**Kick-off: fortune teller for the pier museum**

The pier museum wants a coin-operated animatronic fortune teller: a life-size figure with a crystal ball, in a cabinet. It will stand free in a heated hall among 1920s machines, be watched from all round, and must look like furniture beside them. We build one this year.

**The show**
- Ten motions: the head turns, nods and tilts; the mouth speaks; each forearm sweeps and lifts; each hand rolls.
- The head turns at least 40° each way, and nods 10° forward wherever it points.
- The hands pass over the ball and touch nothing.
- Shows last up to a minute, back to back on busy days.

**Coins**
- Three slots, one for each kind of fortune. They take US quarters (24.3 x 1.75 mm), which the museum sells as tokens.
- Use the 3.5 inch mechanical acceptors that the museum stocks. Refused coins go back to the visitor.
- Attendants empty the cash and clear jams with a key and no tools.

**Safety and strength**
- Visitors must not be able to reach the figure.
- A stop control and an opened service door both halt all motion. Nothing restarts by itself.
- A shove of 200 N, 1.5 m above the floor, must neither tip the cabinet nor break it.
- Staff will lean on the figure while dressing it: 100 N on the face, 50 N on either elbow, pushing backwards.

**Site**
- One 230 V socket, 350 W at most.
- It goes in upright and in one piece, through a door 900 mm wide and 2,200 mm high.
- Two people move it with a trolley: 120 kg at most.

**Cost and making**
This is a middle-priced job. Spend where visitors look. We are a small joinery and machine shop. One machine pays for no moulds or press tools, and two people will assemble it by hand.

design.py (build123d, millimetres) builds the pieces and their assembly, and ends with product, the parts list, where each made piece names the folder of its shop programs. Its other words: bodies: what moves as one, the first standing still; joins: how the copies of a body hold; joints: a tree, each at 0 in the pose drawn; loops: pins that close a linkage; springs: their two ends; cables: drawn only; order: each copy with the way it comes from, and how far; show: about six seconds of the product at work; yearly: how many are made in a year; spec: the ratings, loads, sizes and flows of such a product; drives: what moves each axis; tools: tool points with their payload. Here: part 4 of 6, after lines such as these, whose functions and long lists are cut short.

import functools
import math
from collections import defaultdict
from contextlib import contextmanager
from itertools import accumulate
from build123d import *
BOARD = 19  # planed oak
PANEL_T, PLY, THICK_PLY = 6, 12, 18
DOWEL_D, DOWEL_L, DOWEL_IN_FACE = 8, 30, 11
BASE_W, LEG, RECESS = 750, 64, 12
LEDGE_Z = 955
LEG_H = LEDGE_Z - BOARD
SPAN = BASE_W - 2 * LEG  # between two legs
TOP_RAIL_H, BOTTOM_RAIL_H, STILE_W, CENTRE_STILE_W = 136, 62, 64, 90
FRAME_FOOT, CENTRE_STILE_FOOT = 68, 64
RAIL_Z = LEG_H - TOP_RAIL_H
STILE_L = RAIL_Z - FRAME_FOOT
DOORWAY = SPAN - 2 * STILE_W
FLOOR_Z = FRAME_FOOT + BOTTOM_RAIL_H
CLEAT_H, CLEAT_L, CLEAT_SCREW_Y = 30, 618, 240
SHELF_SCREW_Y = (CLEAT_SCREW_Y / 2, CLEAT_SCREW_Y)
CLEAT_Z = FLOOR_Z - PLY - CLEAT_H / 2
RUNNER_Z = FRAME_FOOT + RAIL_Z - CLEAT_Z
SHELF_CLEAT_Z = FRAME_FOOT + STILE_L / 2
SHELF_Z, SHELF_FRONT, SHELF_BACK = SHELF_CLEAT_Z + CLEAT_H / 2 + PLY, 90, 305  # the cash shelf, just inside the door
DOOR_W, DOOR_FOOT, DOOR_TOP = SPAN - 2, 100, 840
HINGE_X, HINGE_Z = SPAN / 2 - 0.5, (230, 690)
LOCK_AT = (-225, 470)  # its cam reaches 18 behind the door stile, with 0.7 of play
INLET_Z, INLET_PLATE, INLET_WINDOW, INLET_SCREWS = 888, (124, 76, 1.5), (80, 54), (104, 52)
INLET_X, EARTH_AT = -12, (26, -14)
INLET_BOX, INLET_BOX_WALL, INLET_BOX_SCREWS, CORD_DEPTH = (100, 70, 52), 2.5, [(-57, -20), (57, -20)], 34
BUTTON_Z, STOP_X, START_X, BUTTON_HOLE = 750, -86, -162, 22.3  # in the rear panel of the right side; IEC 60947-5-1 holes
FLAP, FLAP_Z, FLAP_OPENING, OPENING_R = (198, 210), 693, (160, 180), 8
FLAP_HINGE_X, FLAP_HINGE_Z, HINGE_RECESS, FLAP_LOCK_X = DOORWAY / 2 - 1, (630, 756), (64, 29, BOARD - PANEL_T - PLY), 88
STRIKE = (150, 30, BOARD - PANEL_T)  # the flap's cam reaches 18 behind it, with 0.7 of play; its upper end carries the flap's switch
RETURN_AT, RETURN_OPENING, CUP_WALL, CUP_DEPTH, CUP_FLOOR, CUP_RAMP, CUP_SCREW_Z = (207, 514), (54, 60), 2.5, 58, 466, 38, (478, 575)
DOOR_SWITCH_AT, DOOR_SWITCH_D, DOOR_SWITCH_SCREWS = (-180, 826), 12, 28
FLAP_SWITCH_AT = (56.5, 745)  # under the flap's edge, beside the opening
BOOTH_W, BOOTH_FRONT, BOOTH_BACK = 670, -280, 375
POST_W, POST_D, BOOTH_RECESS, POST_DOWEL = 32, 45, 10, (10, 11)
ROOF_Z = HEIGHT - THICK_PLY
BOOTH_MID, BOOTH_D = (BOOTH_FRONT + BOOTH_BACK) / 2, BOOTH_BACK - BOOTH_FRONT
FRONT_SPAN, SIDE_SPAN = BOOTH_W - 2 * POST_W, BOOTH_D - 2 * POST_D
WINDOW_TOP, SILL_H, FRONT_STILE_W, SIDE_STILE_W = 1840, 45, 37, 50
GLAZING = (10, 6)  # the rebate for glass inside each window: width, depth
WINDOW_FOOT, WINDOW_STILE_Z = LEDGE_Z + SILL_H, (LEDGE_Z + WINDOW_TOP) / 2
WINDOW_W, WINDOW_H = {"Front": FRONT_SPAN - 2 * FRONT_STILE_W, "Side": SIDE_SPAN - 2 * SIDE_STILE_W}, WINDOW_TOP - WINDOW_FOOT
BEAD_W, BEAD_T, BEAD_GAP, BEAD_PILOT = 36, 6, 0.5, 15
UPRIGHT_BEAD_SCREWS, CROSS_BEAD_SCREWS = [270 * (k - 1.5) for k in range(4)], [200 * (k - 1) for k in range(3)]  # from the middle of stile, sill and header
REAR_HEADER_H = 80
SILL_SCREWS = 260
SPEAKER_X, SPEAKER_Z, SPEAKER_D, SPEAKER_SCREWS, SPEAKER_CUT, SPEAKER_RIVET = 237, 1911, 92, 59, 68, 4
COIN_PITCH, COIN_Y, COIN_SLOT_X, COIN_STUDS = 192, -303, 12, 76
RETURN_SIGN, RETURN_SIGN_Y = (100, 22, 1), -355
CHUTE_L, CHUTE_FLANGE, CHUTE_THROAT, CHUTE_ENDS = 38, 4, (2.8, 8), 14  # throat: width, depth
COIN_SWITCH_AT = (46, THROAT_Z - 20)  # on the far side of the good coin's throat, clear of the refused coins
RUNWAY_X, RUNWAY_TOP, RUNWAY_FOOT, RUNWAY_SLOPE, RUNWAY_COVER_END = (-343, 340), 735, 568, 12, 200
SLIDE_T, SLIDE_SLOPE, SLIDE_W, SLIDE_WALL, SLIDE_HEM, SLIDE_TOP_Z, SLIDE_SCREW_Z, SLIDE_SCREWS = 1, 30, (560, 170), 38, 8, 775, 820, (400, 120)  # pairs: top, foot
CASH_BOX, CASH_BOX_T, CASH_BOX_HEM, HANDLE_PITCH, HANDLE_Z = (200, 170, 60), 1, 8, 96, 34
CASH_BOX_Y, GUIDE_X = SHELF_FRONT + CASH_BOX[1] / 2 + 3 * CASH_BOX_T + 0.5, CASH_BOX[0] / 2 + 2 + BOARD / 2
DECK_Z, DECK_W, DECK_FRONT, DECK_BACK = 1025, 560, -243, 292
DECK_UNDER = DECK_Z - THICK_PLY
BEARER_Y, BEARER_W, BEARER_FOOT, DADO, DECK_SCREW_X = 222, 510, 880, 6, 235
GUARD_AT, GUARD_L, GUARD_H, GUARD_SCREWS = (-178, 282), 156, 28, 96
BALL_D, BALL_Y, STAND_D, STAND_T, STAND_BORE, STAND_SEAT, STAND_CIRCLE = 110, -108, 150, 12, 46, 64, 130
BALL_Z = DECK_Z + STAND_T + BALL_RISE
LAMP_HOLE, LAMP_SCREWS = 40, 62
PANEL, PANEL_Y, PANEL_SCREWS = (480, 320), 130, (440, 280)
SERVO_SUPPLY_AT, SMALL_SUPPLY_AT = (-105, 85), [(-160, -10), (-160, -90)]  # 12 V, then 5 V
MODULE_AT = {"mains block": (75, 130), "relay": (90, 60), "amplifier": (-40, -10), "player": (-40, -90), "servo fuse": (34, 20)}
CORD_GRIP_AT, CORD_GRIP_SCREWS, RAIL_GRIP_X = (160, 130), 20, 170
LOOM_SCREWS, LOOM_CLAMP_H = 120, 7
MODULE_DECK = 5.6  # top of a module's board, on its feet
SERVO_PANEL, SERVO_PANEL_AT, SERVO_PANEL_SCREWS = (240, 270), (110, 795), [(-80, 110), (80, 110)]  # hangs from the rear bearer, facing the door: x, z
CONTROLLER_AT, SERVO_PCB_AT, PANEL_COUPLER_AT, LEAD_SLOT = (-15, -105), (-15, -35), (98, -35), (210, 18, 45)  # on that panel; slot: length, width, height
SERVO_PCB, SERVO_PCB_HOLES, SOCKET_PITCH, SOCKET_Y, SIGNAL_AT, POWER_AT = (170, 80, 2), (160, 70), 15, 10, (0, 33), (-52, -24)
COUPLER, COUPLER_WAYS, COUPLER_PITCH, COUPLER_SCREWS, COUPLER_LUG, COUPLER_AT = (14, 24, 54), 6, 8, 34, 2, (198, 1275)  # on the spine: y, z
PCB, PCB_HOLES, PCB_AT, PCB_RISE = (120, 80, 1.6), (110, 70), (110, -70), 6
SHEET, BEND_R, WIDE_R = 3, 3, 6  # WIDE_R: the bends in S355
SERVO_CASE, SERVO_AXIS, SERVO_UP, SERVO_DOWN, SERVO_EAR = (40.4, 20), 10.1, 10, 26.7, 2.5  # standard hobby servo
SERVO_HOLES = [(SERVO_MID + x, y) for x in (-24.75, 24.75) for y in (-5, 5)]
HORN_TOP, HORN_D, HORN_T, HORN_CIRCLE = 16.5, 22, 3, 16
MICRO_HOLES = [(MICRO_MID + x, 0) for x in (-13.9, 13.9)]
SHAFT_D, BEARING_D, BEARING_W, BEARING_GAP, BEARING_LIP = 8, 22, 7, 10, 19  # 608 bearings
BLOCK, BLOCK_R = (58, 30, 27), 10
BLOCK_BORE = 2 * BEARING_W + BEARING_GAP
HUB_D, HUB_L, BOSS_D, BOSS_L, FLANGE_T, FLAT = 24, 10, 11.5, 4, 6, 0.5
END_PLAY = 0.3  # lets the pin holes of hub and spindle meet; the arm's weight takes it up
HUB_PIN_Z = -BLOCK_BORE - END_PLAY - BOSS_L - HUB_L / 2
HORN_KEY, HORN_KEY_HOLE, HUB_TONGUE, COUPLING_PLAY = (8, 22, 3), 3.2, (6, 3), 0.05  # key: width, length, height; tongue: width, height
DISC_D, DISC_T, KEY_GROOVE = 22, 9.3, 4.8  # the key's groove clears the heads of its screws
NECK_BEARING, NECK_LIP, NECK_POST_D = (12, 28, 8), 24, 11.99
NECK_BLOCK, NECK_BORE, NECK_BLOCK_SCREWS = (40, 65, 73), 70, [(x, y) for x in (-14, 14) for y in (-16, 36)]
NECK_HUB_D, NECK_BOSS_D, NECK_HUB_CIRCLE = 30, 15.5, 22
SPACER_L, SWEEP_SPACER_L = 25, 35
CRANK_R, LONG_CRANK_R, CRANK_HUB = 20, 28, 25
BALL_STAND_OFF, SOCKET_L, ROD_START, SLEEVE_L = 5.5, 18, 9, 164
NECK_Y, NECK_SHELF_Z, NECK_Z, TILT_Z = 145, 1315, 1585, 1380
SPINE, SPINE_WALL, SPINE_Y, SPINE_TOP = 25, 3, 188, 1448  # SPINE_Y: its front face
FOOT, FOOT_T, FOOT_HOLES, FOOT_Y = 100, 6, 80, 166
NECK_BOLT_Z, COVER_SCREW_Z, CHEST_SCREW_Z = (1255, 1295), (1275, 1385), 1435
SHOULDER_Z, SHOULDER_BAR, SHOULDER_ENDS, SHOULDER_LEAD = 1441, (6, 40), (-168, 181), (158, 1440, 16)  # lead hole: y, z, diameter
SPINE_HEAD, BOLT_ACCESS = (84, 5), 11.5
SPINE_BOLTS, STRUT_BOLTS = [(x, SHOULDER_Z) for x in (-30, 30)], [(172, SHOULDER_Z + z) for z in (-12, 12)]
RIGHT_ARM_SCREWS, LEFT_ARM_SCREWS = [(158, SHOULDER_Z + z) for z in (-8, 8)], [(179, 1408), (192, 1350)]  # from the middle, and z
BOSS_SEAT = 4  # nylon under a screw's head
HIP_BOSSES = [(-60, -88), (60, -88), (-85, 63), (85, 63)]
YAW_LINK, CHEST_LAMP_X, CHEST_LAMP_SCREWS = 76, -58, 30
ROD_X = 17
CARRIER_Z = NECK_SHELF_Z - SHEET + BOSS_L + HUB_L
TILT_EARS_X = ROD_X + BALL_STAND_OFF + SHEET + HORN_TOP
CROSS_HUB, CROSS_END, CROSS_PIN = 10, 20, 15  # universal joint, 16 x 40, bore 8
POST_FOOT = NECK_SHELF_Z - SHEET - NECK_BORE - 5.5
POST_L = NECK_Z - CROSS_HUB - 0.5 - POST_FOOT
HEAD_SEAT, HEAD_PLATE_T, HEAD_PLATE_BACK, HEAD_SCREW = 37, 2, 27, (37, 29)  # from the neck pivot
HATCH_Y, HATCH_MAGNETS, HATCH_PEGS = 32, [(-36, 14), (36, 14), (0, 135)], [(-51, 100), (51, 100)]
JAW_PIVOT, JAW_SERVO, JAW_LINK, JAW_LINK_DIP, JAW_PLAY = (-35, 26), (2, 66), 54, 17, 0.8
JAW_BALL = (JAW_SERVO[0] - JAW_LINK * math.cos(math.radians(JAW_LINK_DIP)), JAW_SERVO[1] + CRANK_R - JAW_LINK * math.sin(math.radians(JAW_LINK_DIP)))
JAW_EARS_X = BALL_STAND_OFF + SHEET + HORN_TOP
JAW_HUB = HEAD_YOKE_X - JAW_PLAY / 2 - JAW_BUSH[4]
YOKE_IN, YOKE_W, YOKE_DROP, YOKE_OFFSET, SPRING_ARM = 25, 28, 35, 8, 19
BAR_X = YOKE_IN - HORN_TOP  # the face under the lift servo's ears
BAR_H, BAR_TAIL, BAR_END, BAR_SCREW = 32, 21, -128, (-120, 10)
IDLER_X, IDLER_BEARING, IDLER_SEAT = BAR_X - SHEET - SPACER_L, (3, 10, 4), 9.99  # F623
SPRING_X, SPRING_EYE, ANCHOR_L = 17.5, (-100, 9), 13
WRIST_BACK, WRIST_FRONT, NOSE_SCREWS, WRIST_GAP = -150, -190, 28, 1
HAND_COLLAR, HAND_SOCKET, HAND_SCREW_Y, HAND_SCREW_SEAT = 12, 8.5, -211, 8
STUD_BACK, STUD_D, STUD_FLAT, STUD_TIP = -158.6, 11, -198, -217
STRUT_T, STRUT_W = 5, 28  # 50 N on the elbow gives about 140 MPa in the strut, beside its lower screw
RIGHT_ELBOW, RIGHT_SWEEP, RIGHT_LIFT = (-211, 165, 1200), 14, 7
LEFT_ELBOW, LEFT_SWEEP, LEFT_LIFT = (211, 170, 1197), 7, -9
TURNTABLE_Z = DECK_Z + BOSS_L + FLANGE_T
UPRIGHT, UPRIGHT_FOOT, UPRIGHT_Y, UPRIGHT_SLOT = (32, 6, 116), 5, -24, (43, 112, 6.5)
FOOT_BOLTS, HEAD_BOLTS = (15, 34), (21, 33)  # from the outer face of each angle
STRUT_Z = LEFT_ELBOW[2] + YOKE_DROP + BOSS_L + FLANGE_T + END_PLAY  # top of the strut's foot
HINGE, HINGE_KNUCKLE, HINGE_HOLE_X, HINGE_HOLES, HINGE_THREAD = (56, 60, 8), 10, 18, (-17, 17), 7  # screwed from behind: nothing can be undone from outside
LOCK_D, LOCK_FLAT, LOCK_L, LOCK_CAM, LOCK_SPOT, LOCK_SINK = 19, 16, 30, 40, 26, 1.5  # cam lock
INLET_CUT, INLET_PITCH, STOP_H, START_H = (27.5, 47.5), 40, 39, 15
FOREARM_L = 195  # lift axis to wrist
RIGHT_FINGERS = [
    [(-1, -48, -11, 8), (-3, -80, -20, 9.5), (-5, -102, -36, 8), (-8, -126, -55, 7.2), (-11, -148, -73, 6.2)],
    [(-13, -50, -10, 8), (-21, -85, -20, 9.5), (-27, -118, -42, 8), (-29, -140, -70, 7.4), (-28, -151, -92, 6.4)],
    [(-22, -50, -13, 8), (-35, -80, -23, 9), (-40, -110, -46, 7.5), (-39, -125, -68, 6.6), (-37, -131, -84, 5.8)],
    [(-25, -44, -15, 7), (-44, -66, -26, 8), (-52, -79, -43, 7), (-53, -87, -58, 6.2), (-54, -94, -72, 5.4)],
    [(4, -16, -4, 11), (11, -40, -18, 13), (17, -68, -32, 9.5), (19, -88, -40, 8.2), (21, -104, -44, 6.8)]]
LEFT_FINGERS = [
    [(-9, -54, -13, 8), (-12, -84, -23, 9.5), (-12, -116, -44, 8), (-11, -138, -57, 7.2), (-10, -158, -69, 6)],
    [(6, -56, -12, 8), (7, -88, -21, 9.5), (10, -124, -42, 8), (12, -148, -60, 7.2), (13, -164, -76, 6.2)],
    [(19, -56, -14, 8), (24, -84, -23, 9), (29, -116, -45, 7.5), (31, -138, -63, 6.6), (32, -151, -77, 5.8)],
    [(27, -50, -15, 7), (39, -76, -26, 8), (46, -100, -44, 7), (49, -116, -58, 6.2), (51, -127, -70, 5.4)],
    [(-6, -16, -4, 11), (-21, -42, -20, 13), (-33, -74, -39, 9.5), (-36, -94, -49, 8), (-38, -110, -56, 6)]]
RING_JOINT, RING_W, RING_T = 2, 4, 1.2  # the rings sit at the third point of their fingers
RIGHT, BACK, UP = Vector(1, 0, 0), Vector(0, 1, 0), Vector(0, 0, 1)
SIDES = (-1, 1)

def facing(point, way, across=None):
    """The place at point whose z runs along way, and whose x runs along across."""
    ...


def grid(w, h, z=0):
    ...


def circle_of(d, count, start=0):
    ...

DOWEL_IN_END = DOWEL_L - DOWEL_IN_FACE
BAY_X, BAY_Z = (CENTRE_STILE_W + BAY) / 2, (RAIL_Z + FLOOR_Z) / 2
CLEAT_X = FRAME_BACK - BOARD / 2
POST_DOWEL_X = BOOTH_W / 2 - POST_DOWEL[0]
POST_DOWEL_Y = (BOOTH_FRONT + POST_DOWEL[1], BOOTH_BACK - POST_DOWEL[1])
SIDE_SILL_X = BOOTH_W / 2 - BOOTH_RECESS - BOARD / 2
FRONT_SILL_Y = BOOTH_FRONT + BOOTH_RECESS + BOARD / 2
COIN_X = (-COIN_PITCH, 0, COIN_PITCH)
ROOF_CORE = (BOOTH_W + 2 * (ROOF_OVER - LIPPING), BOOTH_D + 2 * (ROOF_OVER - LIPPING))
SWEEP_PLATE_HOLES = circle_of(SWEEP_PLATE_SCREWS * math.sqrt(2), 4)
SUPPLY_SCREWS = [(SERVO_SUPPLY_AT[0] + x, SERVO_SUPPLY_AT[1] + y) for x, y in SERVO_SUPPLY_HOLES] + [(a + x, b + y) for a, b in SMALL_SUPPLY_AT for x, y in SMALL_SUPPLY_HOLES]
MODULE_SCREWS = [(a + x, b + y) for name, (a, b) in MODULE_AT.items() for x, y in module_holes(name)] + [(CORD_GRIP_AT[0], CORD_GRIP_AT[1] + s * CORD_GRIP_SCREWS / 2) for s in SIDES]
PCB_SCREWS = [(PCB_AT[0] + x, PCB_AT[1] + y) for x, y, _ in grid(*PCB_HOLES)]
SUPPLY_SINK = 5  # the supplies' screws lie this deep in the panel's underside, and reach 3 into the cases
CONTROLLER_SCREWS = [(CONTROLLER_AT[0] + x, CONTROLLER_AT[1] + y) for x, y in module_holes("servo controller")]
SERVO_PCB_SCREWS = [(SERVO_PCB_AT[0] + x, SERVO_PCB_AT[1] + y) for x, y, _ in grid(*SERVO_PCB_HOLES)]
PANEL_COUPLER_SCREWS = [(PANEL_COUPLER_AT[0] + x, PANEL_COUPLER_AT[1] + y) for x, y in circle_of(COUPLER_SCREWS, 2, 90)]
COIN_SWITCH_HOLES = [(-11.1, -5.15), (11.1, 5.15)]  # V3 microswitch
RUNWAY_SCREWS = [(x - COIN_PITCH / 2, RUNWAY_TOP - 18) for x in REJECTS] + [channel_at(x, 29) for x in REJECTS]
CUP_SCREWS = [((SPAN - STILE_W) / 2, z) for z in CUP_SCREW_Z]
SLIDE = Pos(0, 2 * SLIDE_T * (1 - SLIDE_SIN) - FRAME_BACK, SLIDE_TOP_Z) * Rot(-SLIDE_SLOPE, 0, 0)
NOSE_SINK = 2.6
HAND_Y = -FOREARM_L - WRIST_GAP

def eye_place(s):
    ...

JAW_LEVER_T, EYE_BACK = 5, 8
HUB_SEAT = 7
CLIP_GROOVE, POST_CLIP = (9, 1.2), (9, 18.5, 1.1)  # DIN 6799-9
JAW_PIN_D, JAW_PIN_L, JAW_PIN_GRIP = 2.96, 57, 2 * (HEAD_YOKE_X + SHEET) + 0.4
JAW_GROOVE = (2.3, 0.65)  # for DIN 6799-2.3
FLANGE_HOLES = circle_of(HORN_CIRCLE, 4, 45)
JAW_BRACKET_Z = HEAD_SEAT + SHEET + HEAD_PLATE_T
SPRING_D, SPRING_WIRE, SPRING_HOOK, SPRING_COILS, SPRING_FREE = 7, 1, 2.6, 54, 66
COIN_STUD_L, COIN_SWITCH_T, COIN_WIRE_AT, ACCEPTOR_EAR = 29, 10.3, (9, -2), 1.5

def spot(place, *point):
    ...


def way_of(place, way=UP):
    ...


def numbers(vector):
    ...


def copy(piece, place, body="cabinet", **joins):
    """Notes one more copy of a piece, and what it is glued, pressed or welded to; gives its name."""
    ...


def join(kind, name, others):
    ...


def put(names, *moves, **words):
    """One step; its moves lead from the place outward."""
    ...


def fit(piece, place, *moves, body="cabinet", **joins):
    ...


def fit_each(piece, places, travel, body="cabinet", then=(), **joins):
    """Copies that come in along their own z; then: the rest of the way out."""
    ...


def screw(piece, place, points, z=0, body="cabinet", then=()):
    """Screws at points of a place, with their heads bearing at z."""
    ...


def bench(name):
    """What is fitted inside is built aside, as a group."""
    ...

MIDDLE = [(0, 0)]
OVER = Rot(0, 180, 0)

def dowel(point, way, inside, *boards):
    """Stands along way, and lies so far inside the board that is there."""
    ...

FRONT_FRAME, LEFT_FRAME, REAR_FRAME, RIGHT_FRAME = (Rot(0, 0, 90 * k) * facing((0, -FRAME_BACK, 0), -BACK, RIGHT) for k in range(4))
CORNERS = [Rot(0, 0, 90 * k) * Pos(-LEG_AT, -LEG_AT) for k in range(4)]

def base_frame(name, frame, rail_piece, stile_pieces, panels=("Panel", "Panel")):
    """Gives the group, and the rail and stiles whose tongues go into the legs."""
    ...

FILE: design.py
def door_frame():
    along = way_of(REAR_FRAME, RIGHT)
    with bench("rear frame") as group:
        sill, stiles = fit("Door sill", REAR_FRAME * Pos(0, FRAME_FOOT)), []
        for s in SIDES:
            peg = dowel(spot(REAR_FRAME, s * DOORWAY / 2, FRAME_FOOT + BOTTOM_RAIL_H / 2, BOARD / 2), along * s, DOWEL_L / 2, sill)
            place = REAR_FRAME * facing((s * SPAN / 2, FRAME_FOOT + STILE_L / 2, BOARD if s < 0 else 0), UP * s, BACK)
            stiles.append(fit("Door stile", place, along * 20 * s, glue=[sill, peg]))
        rail = fit("Rear rail", REAR_FRAME * Pos(0, RAIL_Z), UP * 20, glue=stiles)
    return group, rail, stiles


def cleat(frame, z):
    place = frame * Pos(0, z) * OVER
    fit("Cleat", place, way_of(place) * 40)
    screw("Wood screw 4x30", place, [(s * (SPAN - STILE_W) / 2, 0) for s in SIDES], BOARD)


def board_on_cleats(piece, z, screws_y):
    for frame in (LEFT_FRAME, RIGHT_FRAME):
        cleat(frame, z)
    place = Pos(0, 0, z + CLEAT_H / 2)
    board = fit(piece, place, UP * (LEG_H - z))
    screw("Wood screw 4x30", place, [(s * CLEAT_X, y) for s in SIDES for y in screws_y], PLY)
    return board


def base():
    front, left = base_frame("front frame", FRONT_FRAME, "Top rail", ["Edge stile"] * 2), base_frame("left frame", LEFT_FRAME, "Side rail", ["Side stile"] * 2)
    rear, right = door_frame(), base_frame("right frame", RIGHT_FRAME, "Side rail", ("Side stile", "Flap stile"), ("Button panel", "Service panel"))
    with bench("left side") as side:
        put([left[0]])
        legs = [fit("Leg", CORNERS[1], BACK * -20), fit("Hinge leg", CORNERS[2], BACK * 20)]
    put([right[0]])
    legs = [fit("Leg", CORNERS[0], BACK * -20), *legs, fit("Leg", CORNERS[3], BACK * 20)]
    for group in (front[0], rear[0], side):
        put([group], RIGHT * 20)
    for k, (_, rail, stiles) in enumerate((front, left, rear, right)):
        for leg, stile in zip((legs[k], legs[(k + 1) % 4]), stiles):
            join("glue", leg, [rail, stile])

    board_on_cleats("Floor", CLEAT_Z, [s * CLEAT_SCREW_Y for s in SIDES])
    put([electrics()], UP * (LEG_H - FLOOR_Z))
    screw("Wood screw 4x20", ELECTRICS, grid(*PANEL_SCREWS))
    shelf = board_on_cleats("Cash shelf", SHELF_CLEAT_Z, SHELF_SCREW_Y)
    for s in SIDES:
        fit("Box guide", Location((s * GUIDE_X, CASH_BOX_Y, SHELF_Z), 90), UP * 20, glue=[shelf])
    coin_return(legs[:2])
    fit("Coin slide", SLIDE, UP * (LEG_H - SHELF_Z + 20))
    screw("Tapping screw 2.9x13", FRONT_FRAME * Pos(0, SLIDE_SCREW_Z) * OVER, circle_of(SLIDE_SCREWS[0], 2), SLIDE_T)
    screw("Tapping screw 2.9x13", facing((0, SHELF_FRONT, SHELF_Z - PLY / 2), -BACK, RIGHT), circle_of(SLIDE_SCREWS[1], 2), SLIDE_T, then=[UP * -60, BACK * 400])
    with bench("cash box") as cash:
        fit("Cash box", Pos(0, CASH_BOX_Y, SHELF_Z), rests=[shelf])
        wall = facing((0, CASH_BOX_Y + CASH_BOX[1] / 2, SHELF_Z + HANDLE_Z), BACK, RIGHT)
        fit("Handle", wall, BACK * 10)
        screw("Button screw M4x8", wall * OVER, circle_of(HANDLE_PITCH, 2), CASH_BOX_T)
    put([cash], BACK * 300)
    cleat(LEFT_FRAME, RUNNER_Z)
    clamp = LEFT_FRAME * Pos(0, RUNNER_Z, -BOARD) * OVER
    fit("Loom clamp", clamp, RIGHT * -20)
    screw("Tapping screw 2.9x16", clamp, circle_of(LOOM_SCREWS, 2), LOOM_CLAMP_H)
    for kind, place in BUTTONS.items():
        put([copy(f"{kind} button body", place), copy(f"{kind} button head", place, f"{kind.lower()} button")], RIGHT * -55)
        fit_each(f"{kind} button nut", [place * Pos(0, 0, -PANEL_T) * OVER], 55)
    back_of_base()
    bearers = [facing((0, s * BEARER_Y + THICK_PLY / 2, BEARER_FOOT), -BACK, RIGHT) for s in SIDES]
    fit("Bearer", bearers[0], UP * 60, glue=[left[1], right[1]])
    with bench("rear bearer") as rear_bearer:
        fit("Bearer", bearers[1], glue=[left[1], right[1]])
        servo_panel()
    put([rear_bearer], UP * 60, BACK * -30, UP * 240)
    return legs

def coin_return(legs):
    fit("Flap strike", RIGHT_FRAME * Location((BAY_X - FLAP_OPENING[0] / 2, FLAP_Z, -STRIKE[2]), 90), RIGHT * 20, glue=["Service panel-1"])
    fit("Door switch", FLAP_SWITCH, RIGHT * 25)
    screw("Tapping screw 2.9x13", FLAP_SWITCH * OVER, circle_of(DOOR_SWITCH_SCREWS, 2), BOARD + 2, then=[RIGHT * 30, UP * 250])
    fit("Return cup", RIGHT_FRAME, RIGHT * 20)
    screw("Tapping screw 2.9x13", RIGHT_FRAME * Rot(180, 0, 0), [(x, -z) for x, z in CUP_SCREWS], CUP_WALL, then=[RIGHT * CUP_DEPTH, UP * (LEG_H - CUP_FLOOR)])
    place = facing((0, PLY - SPAN / 2, 0), -BACK, RIGHT)
    with bench("runway") as group:
        fit("Runway", place, glue=legs)
        fit("Runway cover", place, BACK * 10)
        screw("Wood screw 3x16", place * Rot(180, 0, 0), [(x, -z) for x, z in RUNWAY_SCREWS], PANEL_T)
    put([group], UP * (LEG_H - RUNWAY_FOOT))


ELECTRICS = Pos(0, PANEL_Y, FLOOR_Z + PLY)
CONTROL_BOARD = ELECTRICS * Pos(*PCB_AT, PCB_RISE)
SERVO_WALL = facing((SERVO_PANEL_AT[0], BEARER_Y + THICK_PLY / 2 + PLY, SERVO_PANEL_AT[1]), BACK, -RIGHT)
SERVO_BOARD, CONTROLLER, PANEL_COUPLER = SERVO_WALL * Pos(*SERVO_PCB_AT, PCB_RISE), SERVO_WALL * Pos(*CONTROLLER_AT), SERVO_WALL * Pos(*PANEL_COUPLER_AT)
BUTTONS = {kind: RIGHT_FRAME * Pos(x, BUTTON_Z, PANEL_T) for kind, x in (("Stop", STOP_X), ("Start", START_X))}


def servo_panel():
    """Here the whole figure is unplugged, in plain view of the door."""
    fit("Servo panel", SERVO_WALL * Pos(0, 0, -PLY), BACK * 20)
    screw("Wood screw 4x25", SERVO_WALL, SERVO_PANEL_SCREWS)
    fit("Servo controller", CONTROLLER, BACK * 20)
    screw("Tapping screw 2.9x16", SERVO_WALL, CONTROLLER_SCREWS, MODULE_DECK)
    fit_each("Board spacer", [SERVO_WALL * Pos(x, y) for x, y in SERVO_PCB_SCREWS], 20)
    fit("Servo board", SERVO_BOARD, BACK * 20)
    screw("Tapping screw 2.9x16", SERVO_WALL, SERVO_PCB_SCREWS, PCB_RISE + SERVO_PCB[2])
    fit("Lead coupler", PANEL_COUPLER, BACK * 20)
    screw("Tapping screw 2.9x13", SERVO_WALL, PANEL_COUPLER_SCREWS, COUPLER_LUG)


def electrics():
    with bench("electrics") as group:
        fit("Electrical panel", ELECTRICS * Pos(0, 0, -PLY))
        for piece, at in zip(("Servo supply", "Sound supply", "Logic supply"), (SERVO_SUPPLY_AT, *SMALL_SUPPLY_AT)):
            fit(piece, ELECTRICS * Pos(*at), UP * 60)
        fit_each("Button screw M3x10", [ELECTRICS * Pos(x, y, SUPPLY_SINK - PLY) * OVER for x, y in SUPPLY_SCREWS], 15)
        for name, at in MODULE_AT.items():
            fit(name.capitalize(), ELECTRICS * Pos(*at), UP * 60)
        fit("Cord grip", ELECTRICS * Pos(*CORD_GRIP_AT), UP * 60)
        screw("Tapping screw 2.9x16", ELECTRICS, MODULE_SCREWS, MODULE_DECK)
        fit_each("Board spacer", [ELECTRICS * Pos(x, y) for x, y in PCB_SCREWS], 20)
        fit("Control board", CONTROL_BOARD, UP * 60)
        screw("Tapping screw 2.9x16", ELECTRICS, PCB_SCREWS, PCB_RISE + PCB[2])
    return group


DOOR_FACE = REAR_FRAME * Pos(0, 0, BOARD + PLY)
LOCK = DOOR_FACE * Pos(-LOCK_AT[0], LOCK_AT[1], -LOCK_SINK)
INLET = REAR_FRAME * Pos(0, INLET_Z, BOARD + INLET_PLATE[2])
EARTH_STUD = INLET * Pos(*EARTH_AT, -INLET_PLATE[2]) * OVER * Rot(0, 0, 90)
DOOR_SWITCH = REAR_FRAME * Pos(-DOOR_SWITCH_AT[0], DOOR_SWITCH_AT[1], BOARD)
FLAP_SWITCH = RIGHT_FRAME * Location((*FLAP_SWITCH_AT, PANEL_T), 90)
INSIDE_RAIL = REAR_FRAME * Pos(0, INLET_Z)


def back_of_base():
    grip = REAR_FRAME * Pos(-RAIL_GRIP_X, INLET_Z) * OVER
    fit("Cord grip", grip, BACK * -20)
    screw("Tapping screw 2.9x16", grip, circle_of(CORD_GRIP_SCREWS, 2, 90), MODULE_DECK, then=[RIGHT * 30, UP * 100])
    fit("Door switch", DOOR_SWITCH, BACK * -25)
    screw("Tapping screw 2.9x13", DOOR_SWITCH * OVER, circle_of(DOOR_SWITCH_SCREWS, 2), BOARD + 2)
    behind = INLET * Pos(0, 0, -INLET_PLATE[2])
    with bench("inlet") as inlet:
        fit("Inlet plate", behind)
        fit("Mains inlet", INLET * Pos(INLET_X, 0), BACK * 30)
        screw("Button screw M3x8", INLET * Pos(INLET_X, 0), circle_of(INLET_PITCH, 2), 3)
        fit_each("Nut M3", [behind * Pos(INLET_X + x, y) * OVER for x, y in circle_of(INLET_PITCH, 2)], 10)
        screw("Button screw M4x12", INLET, [EARTH_AT])
        for piece, z in (("Lock washer", 0), ("Nut M4", 0.5), ("Earth tag", 3.7), ("Nut M4", 4.5)):
            fit_each(piece, [EARTH_STUD * Pos(0, 0, z)], 15)
    put([inlet], BACK * 60)
    screw("Tapping screw 2.9x13", INLET, grid(*INLET_SCREWS))
    fit("Inlet box", INSIDE_RAIL, BACK * -40)
    screw("Tapping screw 2.9x13", INSIDE_RAIL * OVER, INLET_BOX_SCREWS, INLET_BOX_WALL)

    hinges = [DOOR_FACE * Pos(-HINGE_X, z) for z in HINGE_Z]
    put([locked_door("Door", DOOR_FACE * Pos(0, DOOR_FOOT, -PLY), LOCK, "lock", hinges)], BACK * 50)
    fit("Lock cam", LOCK, BACK * -20, RIGHT * 70, UP * 150, BACK * -200, UP * 400, body="lock")
    hinge_screws("Cap screw M5x70", hinges, LEG, [RIGHT * -60, BACK * -250, UP * 800])


def locked_door(piece, place, lock, key, hinges):
    """Gives the group: a door with its lock and hinges. key: the body that turns in the lock."""
    body, out = piece.lower(), way_of(place)
    with bench(body) as group:
        fit(piece, place, body=body)
        put([copy("Lock barrel", lock, body), copy("Lock plug", lock, key)], out * 40)
        fit_each("Lock nut", [lock * Pos(0, 0, LOCK_SINK - PLY) * OVER], 30, body)
        for hinge in hinges:
            put([copy("Hinge door leaf", hinge, body), copy("Hinge leg leaf", hinge)], out * 10)
            screw("Countersunk screw M5x18", hinge * Rot(180, 0, 0), [(HINGE_HOLE_X, y) for y in HINGE_HOLES], PLY, body)
    return group


def hinge_screws(piece, hinges, wood, way_out):
    """From inside, through so much wood."""
    for hinge in hinges:
        inside, points = hinge * Rot(180, 0, 0) * Pos(0, 0, wood), [(-HINGE_HOLE_X, y) for y in HINGE_HOLES]
        fit_each("Washer M5", [inside * Pos(*at) for at in points], 10, then=way_out)
        screw(piece, inside, points, 1, then=way_out)


FLAP_FACE = RIGHT_FRAME * Pos(0, 0, PANEL_T + PLY)
FLAP_LOCK = FLAP_FACE * Location((FLAP_LOCK_X, FLAP_Z, -LOCK_SINK), 180)
FLAP_HINGES = [FLAP_FACE * Location((FLAP_HINGE_X, z), 180) for z in FLAP_HINGE_Z]


def coin_service():
    """The acceptors go in as they come out for clearing: by hand through the flap's opening, over the slide and under the front bearer."""
    for k, place in enumerate(COINS, 1):
        fit("Coin acceptor", place, BACK * 30, UP * -45, BACK * 130, RIGHT * (-260 - place.position.X), UP * -120, RIGHT * -160, snap=[f"Coin chute-{k}"])
    put([locked_door("Flap", FLAP_FACE * Pos(BAY_X, FLAP_Z, -PLY), FLAP_LOCK, "flap lock", FLAP_HINGES)], RIGHT * -50)
    fit("Lock cam", FLAP_LOCK, RIGHT * 60, UP * 450, BACK * 550, body="flap lock")
    hinge_screws("Cap screw M5x25", FLAP_HINGES, BOARD - HINGE_RECESS[2], [BACK * 120, RIGHT * 50, UP * 500, BACK * 600])


# ---------------------------------------------------------------- the booth
BOOTH_INSET = BOOTH_RECESS + BOARD
FRONT_WALL, REAR_WALL = facing((0, BOOTH_FRONT + BOOTH_INSET, 0), -BACK, RIGHT), facing((0, BOOTH_BACK - BOOTH_INSET, 0), BACK, -RIGHT)
COINS = [Pos(x, COIN_Y, LEG_H) for x in COIN_X]
COIN_SWITCH = facing((COIN_SWITCH_AT[0], -5.2, COIN_SWITCH_AT[1]), BACK, -RIGHT)


def glaze(name, frame, kind):
    """From inside, while the window lies on the bench."""
    inward, half = way_of(frame) * -25, (WINDOW_W[kind] + BEAD_W) / 2
    place = frame * Pos(0, WINDOW_FOOT + WINDOW_H / 2, GLAZING[1] / 2)
    with bench(f"{name} pane") as pane:
        fit(f"{kind} pane", place)
        put([copy(f"{kind} gasket", place)], in_place="wound")
    put([pane], inward)
    beads = [("Upright bead", Location((s * half, WINDOW_STILE_Z), -90), UPRIGHT_BEAD_SCREWS) for s in SIDES]
    beads += [(f"{kind} bead", Pos(0, z), CROSS_BEAD_SCREWS) for z in (WINDOW_FOOT - BEAD_W / 2, WINDOW_TOP + BEAD_W / 2)]
    for piece, at, screws in beads:
        fit(piece, frame * at * OVER, inward)
        screw("Wood screw 3x20", frame * at * OVER, [(x, 0) for x in screws], BEAD_T)


def window(name, frame, span, kind):
    """Gives the group, its header, its stiles and its sill."""
    inward = way_of(frame) * -25
    with bench(name) as group:
        header = fit(f"{kind} header", frame * Pos(0, WINDOW_TOP))
        stiles = [fit(f"{kind} window stile", frame * Location((s * span / 2, WINDOW_STILE_Z), 90 * s), inward, glue=[header]) for s in SIDES]
        sill = fit(f"{kind} sill", frame * Pos(0, LEDGE_Z), inward, glue=stiles)
        glaze(name, frame, kind)
    return group, header, stiles, sill


def booth_side(s, hand):
    frame = facing((s * (BOOTH_W / 2 - BOOTH_INSET), BOOTH_MID, 0), RIGHT * s, BACK * s)
    inner, header, stiles, sill = window(f"{hand} window".lower(), frame, SIDE_SPAN, "Side")
    x = s * BOOTH_W / 2
    with bench(f"{hand} wall".lower()) as group:
        put([inner])
        front = fit("Front post", Pos(x, BOOTH_FRONT, ROOF_Z) * OVER if s > 0 else Pos(x, BOOTH_FRONT, LEDGE_Z), BACK * -20, glue=[header, stiles[s < 0]])
        rear = fit(f"{hand} rear post", Location((x, BOOTH_BACK, LEDGE_Z), 180), BACK * 20, glue=[header, stiles[s > 0]])
    return group, front, rear, header, sill


def booth():
    right, left = booth_side(-1, "Right"), booth_side(1, "Left")
    front, header, stiles, sill = window("front window", FRONT_WALL, FRONT_SPAN, "Front")
    top = Pos(0, BOOTH_MID, ROOF_Z)
    with bench("roof") as roof:
        core = fit("Roof", top)
        for turn, piece, half in ((90, "Short lipping", ROOF_CORE[0] / 2), (0, "Long lipping", ROOF_CORE[1] / 2)):
            for place in (top * Rot(0, 0, turn + a) * Pos(0, half) for a in (0, 180)):
                fit(piece, place, way_of(place, BACK) * 20, glue=[core])
    with bench("booth") as group:
        put([right[0]])
        put([front], RIGHT * 20)
        fit("Rear header", REAR_WALL * Pos(0, ROOF_Z - REAR_HEADER_H), RIGHT * 20, glue=[right[2], left[2]])
        put([left[0]], RIGHT * 20)
        feet = {}
        for s, wall, stile in zip(SIDES, (right, left), stiles):
            join("glue", wall[1], [header, stile])
            join("glue", core, [wall[3]])
            for post, y in zip(wall[1:3], POST_DOWEL_Y):
                dowel((s * POST_DOWEL_X, y, ROOF_Z), UP, DOWEL_IN_END, post, core)
                feet[post] = dowel((s * POST_DOWEL_X, y, LEDGE_Z), -UP, DOWEL_IN_END, post)
        join("glue", core, [header, "Rear header-1"])
        put([roof], UP * 20)
        ledge = Pos(0, 0, LEG_H)
        boards = [fit("Front ledge", ledge, UP * -25, glue=[feet[right[1]], feet[left[1]]])]
        boards += [fit(f"{hand} ledge", ledge, UP * -25, glue=[feet[wall[2]], boards[0]]) for hand, wall in (("Right", right), ("Left", left))]
        points = [(s * SILL_SCREWS / 2, FRONT_SILL_Y) for s in SIDES] + [(s * SIDE_SILL_X, BOOTH_MID + e * SILL_SCREWS / 2) for s in SIDES for e in SIDES]
        fit_each("Wood screw 4x40", [ledge * Pos(x, y) * OVER for x, y in points], 42)
        for place in (FRONT_WALL * Pos(s * SPEAKER_X, SPEAKER_Z, BOARD) for s in SIDES):
            fit("Speaker", place, BACK * -50)
            screw("Wood screw 3x16", place, grid(SPEAKER_SCREWS, SPEAKER_SCREWS), 3)
        for k, place in enumerate(COINS, 1):
            put([copy("Coin entry", place * Pos(0, 0, BOARD)), copy("Reject plunger", place * Pos(0, 0, BOARD), f"plunger {k}")], UP * 40)
        fit("Return sign", Pos(0, RETURN_SIGN_Y, LEDGE_Z), UP * 20, glue=[boards[0]])
        fit_each("Coin chute", COINS, -20)
        fit_each("Nut M4", [place * Pos(s * COIN_STUDS / 2, 0, -CHUTE_FLANGE) * OVER for place in COINS for s in SIDES], 10)
        for k, place in enumerate(COINS, 1):
            put([copy("Coin switch", place * COIN_SWITCH), copy("Coin wire", place * COIN_SWITCH, f"coin wire {k}")], RIGHT * 35)
        fit_each("Tapping screw 2.9x16", [place * COIN_SWITCH * Pos(x, y, COIN_SWITCH_T) for place in COINS for x, y in COIN_SWITCH_HOLES], 18)
    return group, boards


# ---------------------------------------------------------------- the joints
def servo(kind, place, fixed, turning, *moves, turn=0):
    names = [copy(f"{kind} case", place, fixed), copy(f"{kind} output", place * Rot(0, 0, turn), turning)]
    put(names, *moves)
    return names


def crank(horn, body, piece="Crank"):
    fit(piece, horn * Pos(0, 0, HORN_TOP), way_of(horn) * 5, body=body)
    screw("Button screw M3x6", horn, circle_of(HORN_CIRCLE, 2, 90), HORN_TOP + SHEET, body)


def ball_link(body, rod_piece, *ends):
    """Each end is the place of a ball and the body that it is screwed to."""
    way = (ends[1][0].position - ends[0][0].position).normalized()
    with bench(body) as group:
        fit(rod_piece, facing(ends[0][0].position + way * ROD_START, -way), body=body)
        if rod_piece == "Neck rod":  # bare, it would buckle before its servo stalls
            fit("Rod sleeve", facing((ends[0][0].position + ends[1][0].position - way * SLEEVE_L) / 2, way), way * (SLEEVE_L + 15), body=body)
        for s, (ball, owner) in zip((1, -1), ends):
            fit("Nut M3", facing(ball.position + way * s * SOCKET_L, way * s), way * -s * 15, body=body)
            put([copy("Link socket", facing(ball.position, way_of(ball), way * s), body), copy("Link ball", ball, owner)], way * -s * 12)
    return group


def ball_screw(ball, body, through=SHEET):
    screw(f"Button screw M3x{through + 5}", ball * Pos(0, 0, -BALL_STAND_OFF - through) * OVER, MIDDLE, 0, body)


def bearings(unit, fixed, turning):
    up = way_of(unit)
    fit("Bearing block", unit, body=fixed)
    for z in (-BLOCK_BORE, -BEARING_W):
        place = unit * Pos(0, 0, z)
        put([copy("Bearing outer ring", place, fixed), copy("Bearing inner ring", place, turning)], up * (2 - z))
        if z == -BLOCK_BORE:
            put([copy("Bearing spacer", place * Pos(0, 0, BEARING_W), fixed), copy("Inner spacer", place * Pos(0, 0, BEARING_W), turning)], up * 20)


def sweep_unit(hand, unit, turn, plate):
    """Bearing block, plate and spindle, and the servo that turns it through the coupling. Gives the servo's copies."""
    up, body = way_of(unit), f"{hand} elbow"
    hangs = up.Z < 0  # then the arm hangs on the hub, and the disc lies on that
    low = unit * Pos(0, 0, -BLOCK[2] - SWEEP_SPACER_L - SERVO_EAR)
    horn, shaft = low * Location((0, 0, HORN_TOP), turn), unit * Location((0, 0, END_PLAY * hangs), turn)
    hub = shaft * Pos(0, 0, HUB_PIN_Z - HUB_L / 2)
    with bench(f"{hand} sweep servo") as drive:
        motor = servo("Sweep servo", low, "cabinet", body, turn=turn)
        fit("Horn key", horn, up * 5, body=body)
        screw("Button screw M3x6", horn, circle_of(HORN_CIRCLE, 2, 90), HORN_KEY[2], body)
    bearings(unit, "cabinet", body)
    put([plate], up * 10)
    screw("Button screw M3x10", unit, SERVO_HOLES, SHEET)
    spindle = fit("Spindle", shaft, up * 45, body=body)
    collar = fit("Hub", hub, up * -20, body=body)
    fit("Hub pin", hub * facing((0, -HUB_D / 2, HUB_L / 2), BACK), way_of(hub, BACK) * (HUB_D + 5), body=body, press=[collar, spindle])
    fit("Coupling disc", hub * Pos(0, 0, -DISC_T) if hangs else horn, up * -10, body=body)
    fit_each("Sweep spacer", [low * Pos(x, y, SERVO_EAR) for x, y in SERVO_HOLES], -30)
    put([drive], up * -45)
    screw("Cap screw M3x45", low * Rot(180, 0, 0), SERVO_HOLES)
    return motor


ARMS = {}  # for each arm: the frame of its yoke, the frame of its forearm, and its servos
FINGER_RINGS = {"right": [("Index ring", 0), ("Little ring", 3)], "left": [("Red ring", 0)]}


def forearm(hand, elbow, sweep, lift, flip, fingers):
    """Gives the groups of forearm and hand. A hanging yoke is a standing one turned over, by flip."""
    level = Pos(elbow) * Rot(0, 0, sweep) * flip * Pos(YOKE_OFFSET, 0) * flip
    frame = level * Rot(-lift, 0, 0)
    inner, body, wrist_body = frame * flip, f"{hand} forearm", f"{hand} hand"
    ahead, side = way_of(frame, -BACK), way_of(inner, RIGHT)
    bar, nose = inner * facing((BAR_X, 0, 0), RIGHT, BACK), inner * facing((0, 0, 0), -BACK, RIGHT)
    with bench(f"{hand} wrist") as wrist:
        block = fit("Wrist block", inner, body=body)
        micro, upright = nose * Pos(0, 0, -WRIST_BACK - SERVO_EAR), frame * facing((0, 0, 0), -BACK, RIGHT)
        wrist_servo = [copy("Wrist servo case", micro, body), copy("Wrist servo output", upright * Pos(0, 0, -WRIST_BACK - SERVO_EAR), wrist_body)]
        put(wrist_servo, ahead * -55)
        screw("Tapping screw 2.2x9.5", micro * Rot(180, 0, 0), MICRO_HOLES, 0, body)
        fit("Wrist stud", upright * Pos(0, 0, -STUD_BACK), ahead * 35, body=wrist_body, press=wrist_servo[1:])
        fit("Wrist bush", nose * Pos(0, 0, -WRIST_FRONT), ahead * 40, body=body, press=[block])
    with bench(body) as group:
        fit("Forearm bar", bar, body=body)
        lift_servo = [copy("Servo case", bar, body), copy("Servo output", level * flip * facing((BAR_X, 0, 0), RIGHT, BACK) * Rot(0, 0, 45), f"{hand} elbow")]
        put(lift_servo, side * 35)
        fit_each("Spacer", [bar * Pos(x, y, -SHEET - SPACER_L) for x, y in SERVO_HOLES], -30, body)
        fit("Idler plate", bar * Pos(0, 0, IDLER_X - BAR_X), side * -10, body=body)
        screw("Button screw M3x35", bar, SERVO_HOLES, SERVO_EAR, body)
        put([wrist], side * -35)
        screw("Tapping screw 2.9x9.5", bar, [(BAR_SCREW[0], s * BAR_SCREW[1]) for s in SIDES], 0, body)
        fit("Spring anchor", facing(spot(frame, 0, *SPRING_EYE) + side * BAR_X, side), side * 10, body=body)
    palm = frame * Pos(0, HAND_Y)
    with bench(wrist_body) as glove:
        shell = fit(f"{hand.capitalize()} hand", palm, body=wrist_body)
        for piece, k in FINGER_RINGS[hand]:
            before, at, after, tip = (spot(palm, *joint[:3]) for joint in fingers[k][RING_JOINT - 1:])
            way = (after - before).normalized()
            put([copy(piece, facing(at, way, way.cross(UP).cross(way)), wrist_body, glue=[shell])], after - at, (tip - after) * 1.3)
        if hand == "left":
            put([copy("Bracelet", palm, wrist_body, tie=[shell])], in_place="tied")
    ARMS[hand] = {"level": level, "frame": frame, "flip": flip, "lift": lift_servo, "wrist": wrist_servo}
    return group, glove


def elbow(hand, arm_group, glove, base_screw):
    """The yoke goes on its spindle or upright, and the forearm into the yoke."""
    level, frame, flip = (ARMS[hand][key] for key in ("level", "frame", "flip"))
    yoke, body, limb = level * flip, f"{hand} elbow", f"{hand} forearm"
    side, away, ahead = way_of(yoke, RIGHT), way_of(yoke), way_of(frame, -BACK)
    idler = yoke * facing((-YOKE_IN, 0, 0), -RIGHT, BACK)
    anchor = spot(level, 0, 0, SPRING_ARM)
    with bench(f"{hand} yoke") as group:
        fork = fit("Elbow yoke", yoke, body=body)
        put([copy("Idler outer ring", idler, body, press=[fork]), copy("Idler inner ring", idler, limb)], side * -10)
        fit("Spring anchor", facing(anchor + side * YOKE_IN, -side), side * -10, body=body)
    put([group], away * 10)
    screw(base_screw, yoke * Pos(-YOKE_OFFSET, 0), FLANGE_HOLES, SHEET - YOKE_DROP, body)
    put([arm_group], way_of(level, -BACK) * 45)
    screw("Button screw M3x6", yoke * facing((YOKE_IN, 0, 0), RIGHT, BACK), FLANGE_HOLES, SHEET, body)
    fit("Idler spacer", idler * Pos(0, 0, -IDLER_GAP), away * 30, body=limb)
    screw("Button screw M3x10", idler, MIDDLE, IDLER_BEARING[2], limb)
    ends = [anchor + side * SPRING_X, spot(frame, 0, *SPRING_EYE) + side * SPRING_X]
    way = (ends[1] - ends[0]).normalized()
    spring = fit(f"{hand.capitalize()} balance spring", facing(ends[0] + way * SPRING_HOOK, way), UP * 15, body=limb)
    ARMS[hand]["spring"] = {"copy": spring, "from": [body, numbers(ends[0])], "to": [limb, numbers(ends[1])]}
    fit("Forearm shell", frame * flip, ahead * 190, body=limb)
    screw("Tapping screw 2.9x9.5", frame * facing((0, NOSE_SINK - FOREARM_L, 0), -BACK, RIGHT), circle_of(NOSE_SCREWS, 2), 0, limb)
    put([glove], ahead * 30)
    screw("Cap screw M3x10", frame * facing((0, HAND_SCREW_Y, -HAND_SCREW_SEAT), -UP), MIDDLE, 0, f"{hand} hand", then=[way_of(frame) * -12])


IDLER_GAP = YOKE_IN + IDLER_X - SHEET


def right_arm():
    x, y, z = RIGHT_ELBOW
    unit, table = Location((x, y, DECK_Z), 180), Location((x, y, TURNTABLE_Z), RIGHT_SWEEP)
    top, body = Location((x, y, z - YOKE_DROP), RIGHT_SWEEP) * OVER, "right elbow"
    limb, glove = forearm("right", RIGHT_ELBOW, RIGHT_SWEEP, RIGHT_LIFT, Location(), RIGHT_FINGERS)
    with bench("right sweep") as sweep:
        ARMS["right"]["sweep"] = sweep_unit("right", unit, RIGHT_SWEEP - 180, copy("Sweep plate", unit))
    put([sweep], UP * 100)
    screw("Countersunk screw M3x30", unit * OVER, SWEEP_PLATE_HOLES, THICK_PLY)
    fit_each("Nut M3", [unit * Pos(x, y, SHEET) for x, y in SWEEP_PLATE_HOLES], 12)
    fit("Foot angle", table, UP * 10, body=body)
    screw("Button screw M3x8", table, FLANGE_HOLES, SHEET, body)
    face, ahead = table * facing((0, UPRIGHT_Y, 0), -BACK, RIGHT), way_of(table, -BACK)
    feet, heads = [(0, h) for h in FOOT_BOLTS], [(0, z - YOKE_DROP - TURNTABLE_Z - h) for h in HEAD_BOLTS]
    fit("Upright", face * Pos(0, UPRIGHT_FOOT), ahead * 10, body=body)
    screw("Button screw M5x16", face, feet, UPRIGHT[1], body)
    fit_each("Lock nut M5", [face * Pos(*at, -SHEET) * OVER for at in feet], 10, body)
    fit("Head angle", top, ahead * -30, body=body)
    fit_each("Washer M5", [face * Pos(*at, UPRIGHT[1]) for at in heads], 5, body)
    screw("Button screw M5x20", face, heads, UPRIGHT[1] + 1, body)
    fit_each("Lock nut M5", [face * Pos(*at, -SHEET) * OVER for at in heads], 12, body)
    elbow("right", limb, glove, "Button screw M3x6")

def left_arm():
    """Gives the group: strut, sweep, upper arm, forearm and hand."""
    place = Pos(*LEFT_ELBOW[:2], STRUT_Z)
    limb, glove = forearm("left", LEFT_ELBOW, LEFT_SWEEP, LEFT_LIFT, OVER, LEFT_FINGERS)
    with bench("strut") as strut:
        foot = fit("Strut foot", place)
        fit("Elbow strut", place, UP * 10, weld=[foot])
    with bench("left arm") as group:
        ARMS["left"]["sweep"] = sweep_unit("left", place * Rot(180, 0, 0), -LEFT_SWEEP, strut)
        fit("Left upper arm", TORSO_PLACE, *map(Vector, [(0, 4, 15), (-1, 1, 50), (-8, 3, 30), (-22, 0, 130)]))
        through_shell("M3", 10, SPINE_Y + STRUT_T, LEFT_ARM_SCREWS)
        elbow("left", limb, glove, "Button screw M3x8")
    return group


def from_behind(piece, y, points, body="cabinet"):
    fit_each(piece, [facing((x, y, z), BACK) for x, z in points], float(piece.split("x")[-1]) + 35, body)


def through_shell(size, length, seat, points):
    """A wave washer keeps the screw tight while the nylon settles."""
    fit_each(f"Wave washer {size}", [facing((x, seat + BOSS_SEAT, z), BACK) for x, z in points], 30)
    from_behind(f"Button screw {size}x{length}", seat + BOSS_SEAT + 0.5, points)


TORSO_PLACE, PIVOT, SHELF = Pos(0, NECK_Y, DECK_Z), Pos(0, NECK_Y, NECK_Z), Pos(0, NECK_Y, NECK_SHELF_Z)
YAW_SERVO = SHELF * Location((YAW_LINK, 0, -SHEET - SERVO_EAR), 90)
YAW_BALLS = [facing((x, NECK_Y + LONG_CRANK_R, CARRIER_Z - BALL_STAND_OFF), -UP, RIGHT) for x in (YAW_LINK, 0)]
TILT_SERVOS = {hand: facing((s * TILT_EARS_X, NECK_Y, TILT_Z), RIGHT * -s, UP) for s, hand in zip(SIDES, ("right", "left"))}
ROD_BALLS = {hand: [facing((s * ROD_X, NECK_Y + CRANK_R, z), RIGHT * -s, UP) for z in (TILT_Z, NECK_Z)] for s, hand in zip(SIDES, ("right", "left"))}
JAW_SERVO_PLACE = PIVOT * facing((JAW_EARS_X, *JAW_SERVO), -RIGHT, BACK)
JAW_BALLS = [PIVOT * facing((0, JAW_SERVO[0], JAW_SERVO[1] + CRANK_R), -RIGHT, UP), PIVOT * facing((0, *JAW_BALL), RIGHT, UP)]
MOTORS = {}


def cross_pin(z, body, *parts):
    fit("Spring pin", PIVOT * facing((0, -8, z), BACK), BACK * 20, body=body, press=parts)


def neck():
    unit, top = SHELF * Pos(0, 0, -SHEET), Pos(0, NECK_Y, CARRIER_Z)
    hub = top * OVER
    with bench("post") as post:
        fit("Neck post", Pos(0, NECK_Y, POST_FOOT), body="neck")
        fit("Post clip", unit * Pos(0, 0, -NECK_BORE - POST_CLIP[2]), RIGHT * -16, body="neck", snap=["Neck post-1"])
    with bench("carrier") as carrier:
        fit("Carrier", top, body="neck")
        fit("Neck hub", hub, UP * -20, body="neck")
        screw("Cap screw M3x10", hub, circle_of(NECK_HUB_CIRCLE, 2), HUB_SEAT, "neck")
    with bench("neck") as group:
        fit("Neck block", unit)
        for z in (-NECK_BORE, -NECK_BEARING[2]):
            put([copy("Neck bearing outer ring", unit * Pos(0, 0, z)), copy("Neck bearing inner ring", unit * Pos(0, 0, z), "neck")], UP * POST_L)
            if z == -NECK_BORE:
                put([post], UP * -(POST_L + 5))
                place = unit * Pos(0, 0, z + NECK_BEARING[2])
                put([copy("Neck sleeve", place), copy("Neck spacer", place, "neck")], UP * POST_L)
        fit("Neck shelf", SHELF, UP * POST_L)
        screw("Button screw M3x10", SHELF, NECK_BLOCK_SCREWS)
        put([carrier], UP * POST_L)
        screw("Set screw M5x8", hub * facing((0, NECK_BEARING[0] / 2 - FLAT + 8, HUB_L / 2), BACK), MIDDLE, 0, "neck")
        MOTORS["yaw"] = servo("Servo", YAW_SERVO, "cabinet", "yaw crank", RIGHT * 35)
        screw("Button screw M3x6", YAW_SERVO * Rot(180, 0, 0), SERVO_HOLES)
        crank(YAW_SERVO, "yaw crank", "Yaw crank")
        put([ball_link("yaw link", "Yaw rod", (YAW_BALLS[0], "yaw crank"), (YAW_BALLS[1], "neck"))], BACK * 25)
        ball_screw(YAW_BALLS[0], "yaw crank")
        ball_screw(YAW_BALLS[1], "neck")
        fit("Chest lamp", SHELF * Pos(CHEST_LAMP_X, 0), RIGHT * -30)
        screw("Button screw M3x6", SHELF * Pos(CHEST_LAMP_X, 0), circle_of(CHEST_LAMP_SCREWS, 2, 90), 3)
        for hand, place in TILT_SERVOS.items():
            body = f"{hand} crank"
            with bench(f"{hand} tilt servo") as drive:
                MOTORS[hand] = servo("Servo", place, "neck", body)
                crank(place * Rot(0, 0, 90 if hand == "left" else -90), body)
            put([drive], BACK * 40)
            screw("Button screw M3x6", place * Rot(180, 0, 0), SERVO_HOLES, 0, "neck")
            put([ball_link(f"{hand} rod", "Neck rod", (ROD_BALLS[hand][0], body), (ROD_BALLS[hand][1], "head"))], BACK * 25)
            ball_screw(ROD_BALLS[hand][0], body)
        put([copy("Lower joint yoke", PIVOT, "neck"), copy("Joint cross", PIVOT, "cross"), copy("Upper joint yoke", PIVOT, "head")], UP * 15)
        cross_pin(-CROSS_PIN, "neck", "Lower joint yoke-1", "Neck post-1")
    return group


def head_frame():
    """What the head shell hides: stub, yoke, plates, jaw and its servo."""
    pin = PIVOT * facing((0, *JAW_PIVOT), RIGHT, BACK)
    with bench("jaw") as jaw:
        fit("Jaw", PIVOT, body="jaw")
        fit_each("Jaw bush", [PIVOT * facing((s * JAW_HUB, *JAW_PIVOT), RIGHT * s) for s in SIDES], 6, "jaw", press=["Jaw-1"])
    with bench("jaw servo") as drive:
        MOTORS["jaw"] = servo("Jaw servo", JAW_SERVO_PLACE, "head", "jaw crank")
        crank(JAW_SERVO_PLACE * Rot(0, 0, -90), "jaw crank")
        put([ball_link("jaw link", "Jaw rod", (JAW_BALLS[0], "jaw crank"), (JAW_BALLS[1], "jaw"))], RIGHT * -10)
        ball_screw(JAW_BALLS[0], "jaw crank")
    with bench("head frame") as group:
        fit("Head stub", PIVOT, body="head")
        for piece in ("Head yoke", "Head plate", "Jaw servo bracket"):
            fit(piece, PIVOT, UP * 50, body="head")
        screw("Button screw M3x14", PIVOT, FLANGE_HOLES, JAW_BRACKET_Z + SHEET, "head")
        put([jaw], BACK * -20)
        fit("Jaw pin", pin, RIGHT * 60, body="head")
        for s in SIDES:
            fit("Jaw clip", pin * Pos(0, 0, s * (JAW_PIN_GRIP + JAW_GROOVE[1]) / 2 - 0.3), BACK * -6, body="head", snap=["Jaw pin-1"])
        put([drive], UP * 30)
        screw("Button screw M3x6", JAW_SERVO_PLACE * Rot(180, 0, 0), SERVO_HOLES, 0, "head")
        ball_screw(JAW_BALLS[1], "jaw", JAW_LEVER_T)
    return group


def head_shells():
    magnets = [PIVOT * facing((x, HATCH_Y - 3, z), BACK) for x, z in HATCH_MAGNETS]
    with bench("face") as face:
        shell = fit("Head", PIVOT, body="head")
        for s in SIDES:
            place = PIVOT * eye_place(s)
            with bench(f"eye {(s + 3) // 2}") as group:
                eye = fit("Eye", place, body="head", glue=[shell])
                fit("Eye lamp", place * Pos(0, 0, -EYE_BACK - 1), way_of(place) * -10, body="head", glue=[eye])
            put([group], way_of(place) * -15, BACK * 120)
        inner = fit_each("Magnet", magnets, 5, "head", glue=[shell])
    with bench("skull hatch") as hatch:
        lid = fit("Skull hatch", PIVOT, body="head")
        for name, mate in zip(fit_each("Magnet", [place * Pos(0, 0, 3) for place in magnets], -5, "head", glue=[lid]), inner):
            join("magnet", name, [mate])
    put([face], BACK * -150)
    from_behind("Tapping screw 2.9x9.5", NECK_Y + HEAD_PLATE_BACK + HEAD_PLATE_T, [(s * HEAD_SCREW[0], NECK_Z + HEAD_SCREW[1]) for s in SIDES], "head")
    put([hatch], BACK * 20)


DECK_BELOW = Pos(0, 0, DECK_UNDER)
BALL_LAMP = facing((0, BALL_Y, DECK_UNDER), -UP, BACK)
COUPLERS = {s: facing((s * SPINE / 2, *COUPLER_AT), RIGHT * s, BACK * s) for s in SIDES}


def bolted_through_deck(size, points, washer_t):
    fit_each(f"Washer {size}", [DECK_BELOW * Pos(x, y) * OVER for x, y in points], 25)
    fit_each(f"Lock nut {size}", [DECK_BELOW * Pos(x, y, -washer_t) * OVER for x, y in points], 25)


def figure():
    """The deck with all that stands on it."""
    with bench("spine") as spine:
        foot = fit("Spine foot", Pos(0, FOOT_Y, DECK_Z))
        tube = fit("Spine", Pos(0, SPINE_Y, DECK_Z + FOOT_T), UP * 10, weld=[foot])
        fit("Spine head", facing((0, SPINE_Y, SHOULDER_Z), BACK, -RIGHT), UP * 30, weld=[tube])
    with bench("figure") as group:
        fit("Deck", DECK_BELOW)
        fit("Deck guard", Pos(*GUARD_AT, DECK_Z), UP * 10)
        fit_each("Wood screw 4x40", [DECK_BELOW * Pos(GUARD_AT[0] + s * GUARD_SCREWS / 2, GUARD_AT[1]) * OVER for s in SIDES], 42)
        fit("Ball lamp", BALL_LAMP, UP * -20)
        screw("Tapping screw 2.9x16", BALL_LAMP, circle_of(LAMP_SCREWS, 2), 4)
        fit("Ball stand", Pos(0, BALL_Y, DECK_Z), UP * 10)
        points = [(s * STAND_CIRCLE / 2, BALL_Y) for s in SIDES]
        screw("Button screw M5x40", Pos(0, 0, DECK_Z), points, STAND_T)
        bolted_through_deck("M5", points, 1)
        put([spine], UP * 10)
        points = [(x, FOOT_Y + y) for x, y, _ in grid(FOOT_HOLES, FOOT_HOLES)]
        screw("Cap screw M6x35", Pos(0, 0, DECK_Z), points, FOOT_T)
        bolted_through_deck("M6", points, 1.6)
        fit("Hips", TORSO_PLACE, UP * 450)
        fit_each("Wood screw 4x30", [DECK_BELOW * Pos(x, NECK_Y + y) * OVER for x, y in HIP_BOSSES], 32)
        for place in COUPLERS.values():
            fit("Lead coupler", place, way_of(place) * 10)
            screw("Button screw M3x6", place, circle_of(COUPLER_SCREWS, 2, 90), COUPLER_LUG)
        put([neck()], BACK * -20)
        from_behind("Button screw M5x40", SPINE_Y + SPINE, [(0, z) for z in NECK_BOLT_Z])
        fit("Chest", TORSO_PLACE, UP * 450)
        fit("Shoulder bar", Pos(0, SPINE_Y, SHOULDER_Z), RIGHT * (SHOULDER_ENDS[1] - SHOULDER_ENDS[0]))
        from_behind("Cap screw M6x12", SPINE_Y + SPINE_HEAD[1], SPINE_BOLTS)
        through_shell("M3", 8, SPINE_Y + SPINE, [(0, CHEST_SCREW_Z)])
        put([head_frame()], UP * 50)
        cross_pin(CROSS_PIN, "head", "Upper joint yoke-1", "Head stub-1")
        for balls in ROD_BALLS.values():
            ball_screw(balls[1], "head")
        head_shells()
        right_arm()
        fit("Right upper arm", TORSO_PLACE, RIGHT * -35)
        through_shell("M4", 10, SPINE_Y, [(-x, z) for x, z in RIGHT_ARM_SCREWS])
        put([left_arm()], RIGHT * 50)
        from_behind("Cap screw M6x12", SPINE_Y + STRUT_T, STRUT_BOLTS)
        fit("Back cover", TORSO_PLACE, BACK * 40)
        through_shell("M3", 8, SPINE_Y + SPINE, [(0, z) for z in COVER_SCREW_Z])
        fit("Crystal ball", Pos(0, BALL_Y, BALL_Z), UP * 80, BACK * -300, glue=["Ball stand-1"])
    return group
